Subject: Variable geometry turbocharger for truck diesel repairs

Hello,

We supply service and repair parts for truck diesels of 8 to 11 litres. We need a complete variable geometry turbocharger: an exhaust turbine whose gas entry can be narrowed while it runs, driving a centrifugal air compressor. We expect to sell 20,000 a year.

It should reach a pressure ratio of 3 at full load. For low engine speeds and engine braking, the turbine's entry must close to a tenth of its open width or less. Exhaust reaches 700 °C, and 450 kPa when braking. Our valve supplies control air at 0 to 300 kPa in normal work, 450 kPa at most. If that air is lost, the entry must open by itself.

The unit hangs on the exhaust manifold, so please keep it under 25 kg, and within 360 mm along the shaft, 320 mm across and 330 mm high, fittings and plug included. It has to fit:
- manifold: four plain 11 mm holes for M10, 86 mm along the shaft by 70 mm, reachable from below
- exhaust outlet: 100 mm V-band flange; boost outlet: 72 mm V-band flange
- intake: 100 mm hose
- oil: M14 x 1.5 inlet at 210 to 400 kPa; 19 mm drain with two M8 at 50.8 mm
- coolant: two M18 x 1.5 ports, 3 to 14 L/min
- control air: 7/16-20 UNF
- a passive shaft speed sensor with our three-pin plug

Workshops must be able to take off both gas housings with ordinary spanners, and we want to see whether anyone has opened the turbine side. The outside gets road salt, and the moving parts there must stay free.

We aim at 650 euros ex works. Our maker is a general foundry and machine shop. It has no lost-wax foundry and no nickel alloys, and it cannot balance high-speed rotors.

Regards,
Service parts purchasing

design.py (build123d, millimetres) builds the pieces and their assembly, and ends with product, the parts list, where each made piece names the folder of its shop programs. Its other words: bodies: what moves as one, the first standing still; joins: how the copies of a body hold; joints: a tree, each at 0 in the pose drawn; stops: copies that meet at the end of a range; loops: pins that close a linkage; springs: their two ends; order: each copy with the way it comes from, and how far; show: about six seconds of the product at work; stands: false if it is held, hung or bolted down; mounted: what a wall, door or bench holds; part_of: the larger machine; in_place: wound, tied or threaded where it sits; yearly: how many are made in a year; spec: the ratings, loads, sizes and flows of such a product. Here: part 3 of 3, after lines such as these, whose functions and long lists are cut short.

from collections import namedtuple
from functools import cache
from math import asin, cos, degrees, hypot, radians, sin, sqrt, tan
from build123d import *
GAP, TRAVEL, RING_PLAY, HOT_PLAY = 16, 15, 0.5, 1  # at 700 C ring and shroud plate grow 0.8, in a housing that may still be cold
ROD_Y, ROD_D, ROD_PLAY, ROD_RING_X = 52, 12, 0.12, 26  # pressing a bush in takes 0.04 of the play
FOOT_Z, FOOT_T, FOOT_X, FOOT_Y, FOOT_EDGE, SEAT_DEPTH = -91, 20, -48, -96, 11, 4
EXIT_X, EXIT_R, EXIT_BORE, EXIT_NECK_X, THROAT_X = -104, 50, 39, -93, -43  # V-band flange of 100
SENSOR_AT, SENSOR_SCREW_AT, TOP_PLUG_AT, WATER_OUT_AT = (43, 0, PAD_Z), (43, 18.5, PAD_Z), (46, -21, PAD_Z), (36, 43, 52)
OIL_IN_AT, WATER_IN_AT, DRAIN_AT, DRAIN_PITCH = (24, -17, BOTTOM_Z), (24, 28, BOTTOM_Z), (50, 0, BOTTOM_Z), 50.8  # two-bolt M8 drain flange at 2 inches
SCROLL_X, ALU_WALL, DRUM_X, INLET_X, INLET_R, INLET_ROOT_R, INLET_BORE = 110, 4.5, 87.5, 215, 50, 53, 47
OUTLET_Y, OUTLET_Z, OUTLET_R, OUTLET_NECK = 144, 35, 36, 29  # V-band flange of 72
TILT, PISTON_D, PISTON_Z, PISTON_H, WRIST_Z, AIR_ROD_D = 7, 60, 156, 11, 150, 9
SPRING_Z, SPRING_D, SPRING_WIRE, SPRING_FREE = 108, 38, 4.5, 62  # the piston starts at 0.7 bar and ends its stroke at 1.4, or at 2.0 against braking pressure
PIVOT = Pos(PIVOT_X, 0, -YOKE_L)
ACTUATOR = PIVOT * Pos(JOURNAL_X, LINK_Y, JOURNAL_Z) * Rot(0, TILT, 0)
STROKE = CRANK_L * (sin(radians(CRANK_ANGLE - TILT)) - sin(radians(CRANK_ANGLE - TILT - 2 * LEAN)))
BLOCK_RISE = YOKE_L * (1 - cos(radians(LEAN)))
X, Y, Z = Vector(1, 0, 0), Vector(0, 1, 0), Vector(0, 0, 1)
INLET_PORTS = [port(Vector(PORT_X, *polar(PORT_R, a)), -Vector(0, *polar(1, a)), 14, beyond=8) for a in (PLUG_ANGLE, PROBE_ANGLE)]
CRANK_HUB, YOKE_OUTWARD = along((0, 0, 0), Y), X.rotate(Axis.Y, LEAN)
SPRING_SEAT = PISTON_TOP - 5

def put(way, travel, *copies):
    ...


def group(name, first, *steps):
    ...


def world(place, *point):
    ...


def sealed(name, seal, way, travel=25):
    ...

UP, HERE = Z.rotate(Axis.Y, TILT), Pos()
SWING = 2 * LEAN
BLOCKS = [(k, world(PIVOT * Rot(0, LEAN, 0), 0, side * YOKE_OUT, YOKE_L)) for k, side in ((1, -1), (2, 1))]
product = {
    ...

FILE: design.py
    "bodies": {
        "frame": [],
        "rotor": ["Turbine wheel-1", "Shaft-1", "Thrust collar-1", "Slinger-1", "Compressor wheel-1", "Wheel nut-1"],
        "nozzle": ["Nozzle ring-1", "Outer nozzle seal-1", *(f"{name}-{k}" for name in ("Push rod", "Rod seal ring", "Nozzle screw", "Shoulder screw") for k in (1, 2))],  # the ring floats on its screws
        "crank": ["Crank-1", "Cross shaft-1", "Yoke-1", "Yoke screw-1", "Hub pin-1", "Cross shaft seal-1", "Cross shaft clip-1", "Link clip-1", "Anode-1", "Flange screw-1"],
        **{f"block {k}": [f"Yoke block-{k}"] for k in (1, 2)},
        "piston": ["Piston-1", "Piston seal-1", "Wrist pin-1"],
        "rod": ["Actuator rod-1", "End link-1", "Link bush-1"]},

    "joins": [
        ["Turbine wheel-1", "Shaft-1", "weld"],  # an electron-beam weld round the spigot, ground flush with the boss
        ["Turbine clamp-1", "Turbine housing-1", "clamp"], ["Turbine clamp-1", "Bearing housing-1", "clamp"],
        ["Compressor clamp-1", "Compressor housing-1", "clamp"], ["Compressor clamp-1", "Bearing housing-1", "clamp"],
        *([f"Bush-{k}", "Bearing housing-1", "press"] for k in range(1, 5)),
        ["Oil way plug-1", "Thrust bearing-1", "press"], ["Cup plug-1", "Bearing housing-1", "press"], ["Hub pin-1", "Crank-1", "press"], ["Hub pin-1", "Cross shaft-1", "press"],
        ["Sensor lead-1", "Speed sensor-1", "crimp"], ["Heat shield-1", "Bearing housing-1", "press"], ["Roll pin-1", "Bearing housing-1", "press"],
        ["Tamper clip-1", "Clamp nut-1", "press"], ["Crank-1", "Cross shaft-1", "press"], ["Wrist pin-1", "Piston-1", "press"], ["Link bush-1", "End link-1", "press"]],
    "joints": [
        {"name": "spin", "type": "hinge", "on": "frame", "moves": "rotor", "at": world(HERE, 0, 0, 0), "axis": -X},
        {"name": "piston", "type": "slide", "on": "frame", "moves": "piston", "at": world(ACTUATOR, 0, 0, PISTON_Z), "axis": -UP, "range": [0, STROKE]},
        {"name": "wrist", "type": "hinge", "on": "piston", "moves": "rod", "at": world(ACTUATOR, 0, 0, WRIST_Z), "axis": Y},
        {"name": "crank", "type": "hinge", "on": "frame", "moves": "crank", "at": world(PIVOT, 0, 0, 0), "axis": -Y, "range": [0, SWING]},
        {"name": "nozzle", "type": "slide", "on": "frame", "moves": "nozzle", "at": world(HERE, 0, ROD_Y, 0), "axis": -X, "range": [0, TRAVEL]},
        *({"name": f"block {k}", "type": "slide", "on": "nozzle", "moves": f"block {k}", "at": point, "axis": Z, "range": [0, BLOCK_RISE]} for k, point in BLOCKS)],
    "loops": [{"between": ["rod", "crank"], "at": world(ACTUATOR, 0, 0, 0), "axis": Y}, *({"between": [f"block {k}", "crank"], "at": point, "axis": Y} for k, point in BLOCKS)],
    "stops": [{"joint": "nozzle", "at": 0, "between": ["Nozzle ring-1", "Bearing housing-1"]}, {"joint": "nozzle", "at": TRAVEL, "between": ["Nozzle ring-1", "Turbine housing-1"]}],
    "springs": [{"copy": "Spring-1", "from": ["frame", world(ACTUATOR, 0, 0, SPRING_Z)], "to": ["piston", world(ACTUATOR, 0, 0, SPRING_SEAT)]}],
    "order": [
        {"put": ["Bearing housing-1"]},

        put(-X, 70, "Bush-1", "Bush-2"), put(-Y, 65, "Bush-3"), put(Y, 65, "Bush-4"), put(-Y, 10, "Roll pin-1"),
        put(-X, 45, "Bearing clip-2"), put(-X, 45, "Journal bearing-1"), put(-X, 30, "Bearing clip-1"), put(X, 25, "Bearing clip-3"), put(X, 25, "Journal bearing-2"),
        put(-X, 20, "Inner nozzle seal-1"), put(-X, 15, "Heat shield-1"), put(-X, 10, "Shield clip-1"),
        group("nozzle", "Nozzle ring-1", put(X, 35, "Push rod-1", "Push rod-2"), put(-X, 35, "Nozzle screw-1", "Nozzle screw-2"), put(X, 35, "Rod seal ring-1", "Rod seal ring-2"), put(X, 65, "Outer nozzle seal-1")),
        put(-X, 100, "@nozzle"),
        group("yoke", "Yoke-1", put(-Y, 18, "Yoke block-1"), put(Y, 18, "Yoke block-2")), put(X, 45, "@yoke"), put(X, 30, "Shoulder screw-1", "Shoulder screw-2"),
        group("crank", "Cross shaft-1", put(-Y, 30, "Cross shaft seal-1"), put(-Y, 22, "Crank-1"), put(YOKE_OUTWARD, 30, "Hub pin-1")), put(-Y, 160, "@crank"),
        put(YOKE_OUTWARD, 35, "Yoke screw-1"), put(Y, 20, "Cross shaft clip-1"), put(Y, 15, "Cup plug-1"),
        group("turbine", "Shaft-1", put(-X, 10, "Turbine wheel-1"), put(X, 175, "Turbine seal ring-1")), put(-X, 200, "@turbine"),
        put(X, 80, "Thrust collar-1"), group("thrust bearing", "Thrust bearing-1", put(-Y, 10, "Oil way plug-1")), put(X, 75, "@thrust bearing"),
        group("slinger", "Slinger-1", put(X, 12, "Compressor seal ring-1")), put(X, 70, "@slinger"), put(X, 70, "Oil baffle-1"), put(X, 20, "Thrust screw-1", "Thrust screw-2"),
        group("seal plate", "Seal plate-1", put(-X, 10, "Oil seal-1"), put(X, 20, "Air seal-1")), put(X, 80, "@seal plate"),
        put(X, 55, "Compressor wheel-1"), put(X, 15, "Wheel nut-1"),  # an outside shop has balanced these with the shaft, on the wheels' noses and backs, so they go back at its marks
        group("hot side", "Turbine housing-1", put(X, 60, "Shroud plate-1"), put(X, 60, "Shroud ring-1")), put(-X, 90, "@hot side"),
        {"put": ["Turbine clamp-1"], "in_place": "opened"}, put(Z, 25, "Clamp nut-1"), put(Z, 25, "Tamper clip-1"),
        group("cold side", "Compressor housing-1", put(X, 75, "Inlet ring-1"), put(X, 70, "Inlet clip-1"), put(X, 10, "Data plate-1"), put(X, 10, "Drive screw-1", "Drive screw-2")), put(X, 75, "@cold side"),
        {"put": ["Compressor clamp-1"], "in_place": "opened"}, put(Z, 25, "Clamp nut-2"),
        group("actuator", "Piston-1", put(UP, 12, "Piston seal-1"), put(-UP, 25, "Actuator rod-1"), put(-Y, 45, "Wrist pin-1"), put(-UP, 140, "Spring-1"),
              put(-UP, 110, "Actuator base-1"), put(UP, 45, "Actuator body-1"), put(-UP, 30, *(f"Body screw-{k}" for k in range(1, 5))),
              put(-UP, 20, "End link-1"), put(-Y, 20, "Link bush-1")),
        put(-Y, 70, "@actuator"), put(-Y, 30, "Flange screw-2", "Flange screw-3"), put(-Y, 10, "Link clip-1"), put(-Y, 10, "Anode-1"), put(-Y, 25, "Flange screw-1"),
        *sealed("Top plug", "O-ring M12-1", Z, 70),
        {"group": "speed sensor", "steps": [{"put": ["Speed sensor-1", "Sensor lead-1"]}, put(-Z, 40, "Sensor seal-1")]}, put(Z, 60, "@speed sensor"), put(Z, 20, "Sensor screw-1"),
        *sealed("Oil adapter", "O-ring M14-1", -Z), *sealed("Water adapter", "O-ring M18-1", -Z), *sealed("Air adapter", "Air adapter seal-1", Y),
        *sealed("Pressure plug", "O-ring M14-2", -INLET_PORTS[0][0].way), *sealed("Temperature sensor", "O-ring M14-3", -INLET_PORTS[1][0].way, 35)],
    "spec": {
        "grams": 22000, "hot": {"Turbine housing-1": 700, "Nozzle ring-1": 700, "Shroud plate-1": 700, "Turbine wheel-1": 650}, "mates": [["Turbine housing-1", "M10"], ["Bearing housing-1", "M18x1.5"]],
        "work": [{"drive": "piston", "by": "fluid", "out": "nozzle", "travel": TRAVEL, "newtons": 200, "rated": 1272}],
        "loads": [{"in": "Actuator body-1", "bar": 4.5}, {"in": "Turbine housing-1", "bar": 4.5}, {"in": "Compressor housing-1", "bar": 3}],
        "flows": [
            {"of": "exhaust gas", "bar": 4.5, "in": world(HERE, FOOT_X, FOOT_Y, FOOT_Z + 3), "out": world(HERE, EXIT_X + 3, 0, 0)},
            {"of": "air", "bar": 3, "in": world(HERE, INLET_X - 3, 0, 0), "out": world(HERE, SCROLL_X, OUTLET_Y - 3, OUTLET_Z)},
            {"of": "oil", "bar": 4, "in": world(Pos(OIL_IN_AT), 0, 0, -16), "out": world(Pos(DRAIN_AT), 0, 0, 3)},
            {"of": "water", "bar": 2, "in": world(Pos(WATER_IN_AT), 0, 0, -17), "out": world(Pos(WATER_OUT_AT), 0, 0, -3), "bore": 10}]},
    "show": [{"move": {"spin": 360}, "seconds": 1.5, "steady": True}, {"move": {"piston": STROKE, "spin": 1080}, "seconds": 2, "steady": True},
             {"move": {"spin": 1800}, "seconds": 1, "steady": True}, {"move": {"piston": 0, "spin": 2160}, "seconds": 1.5, "steady": True}],
}
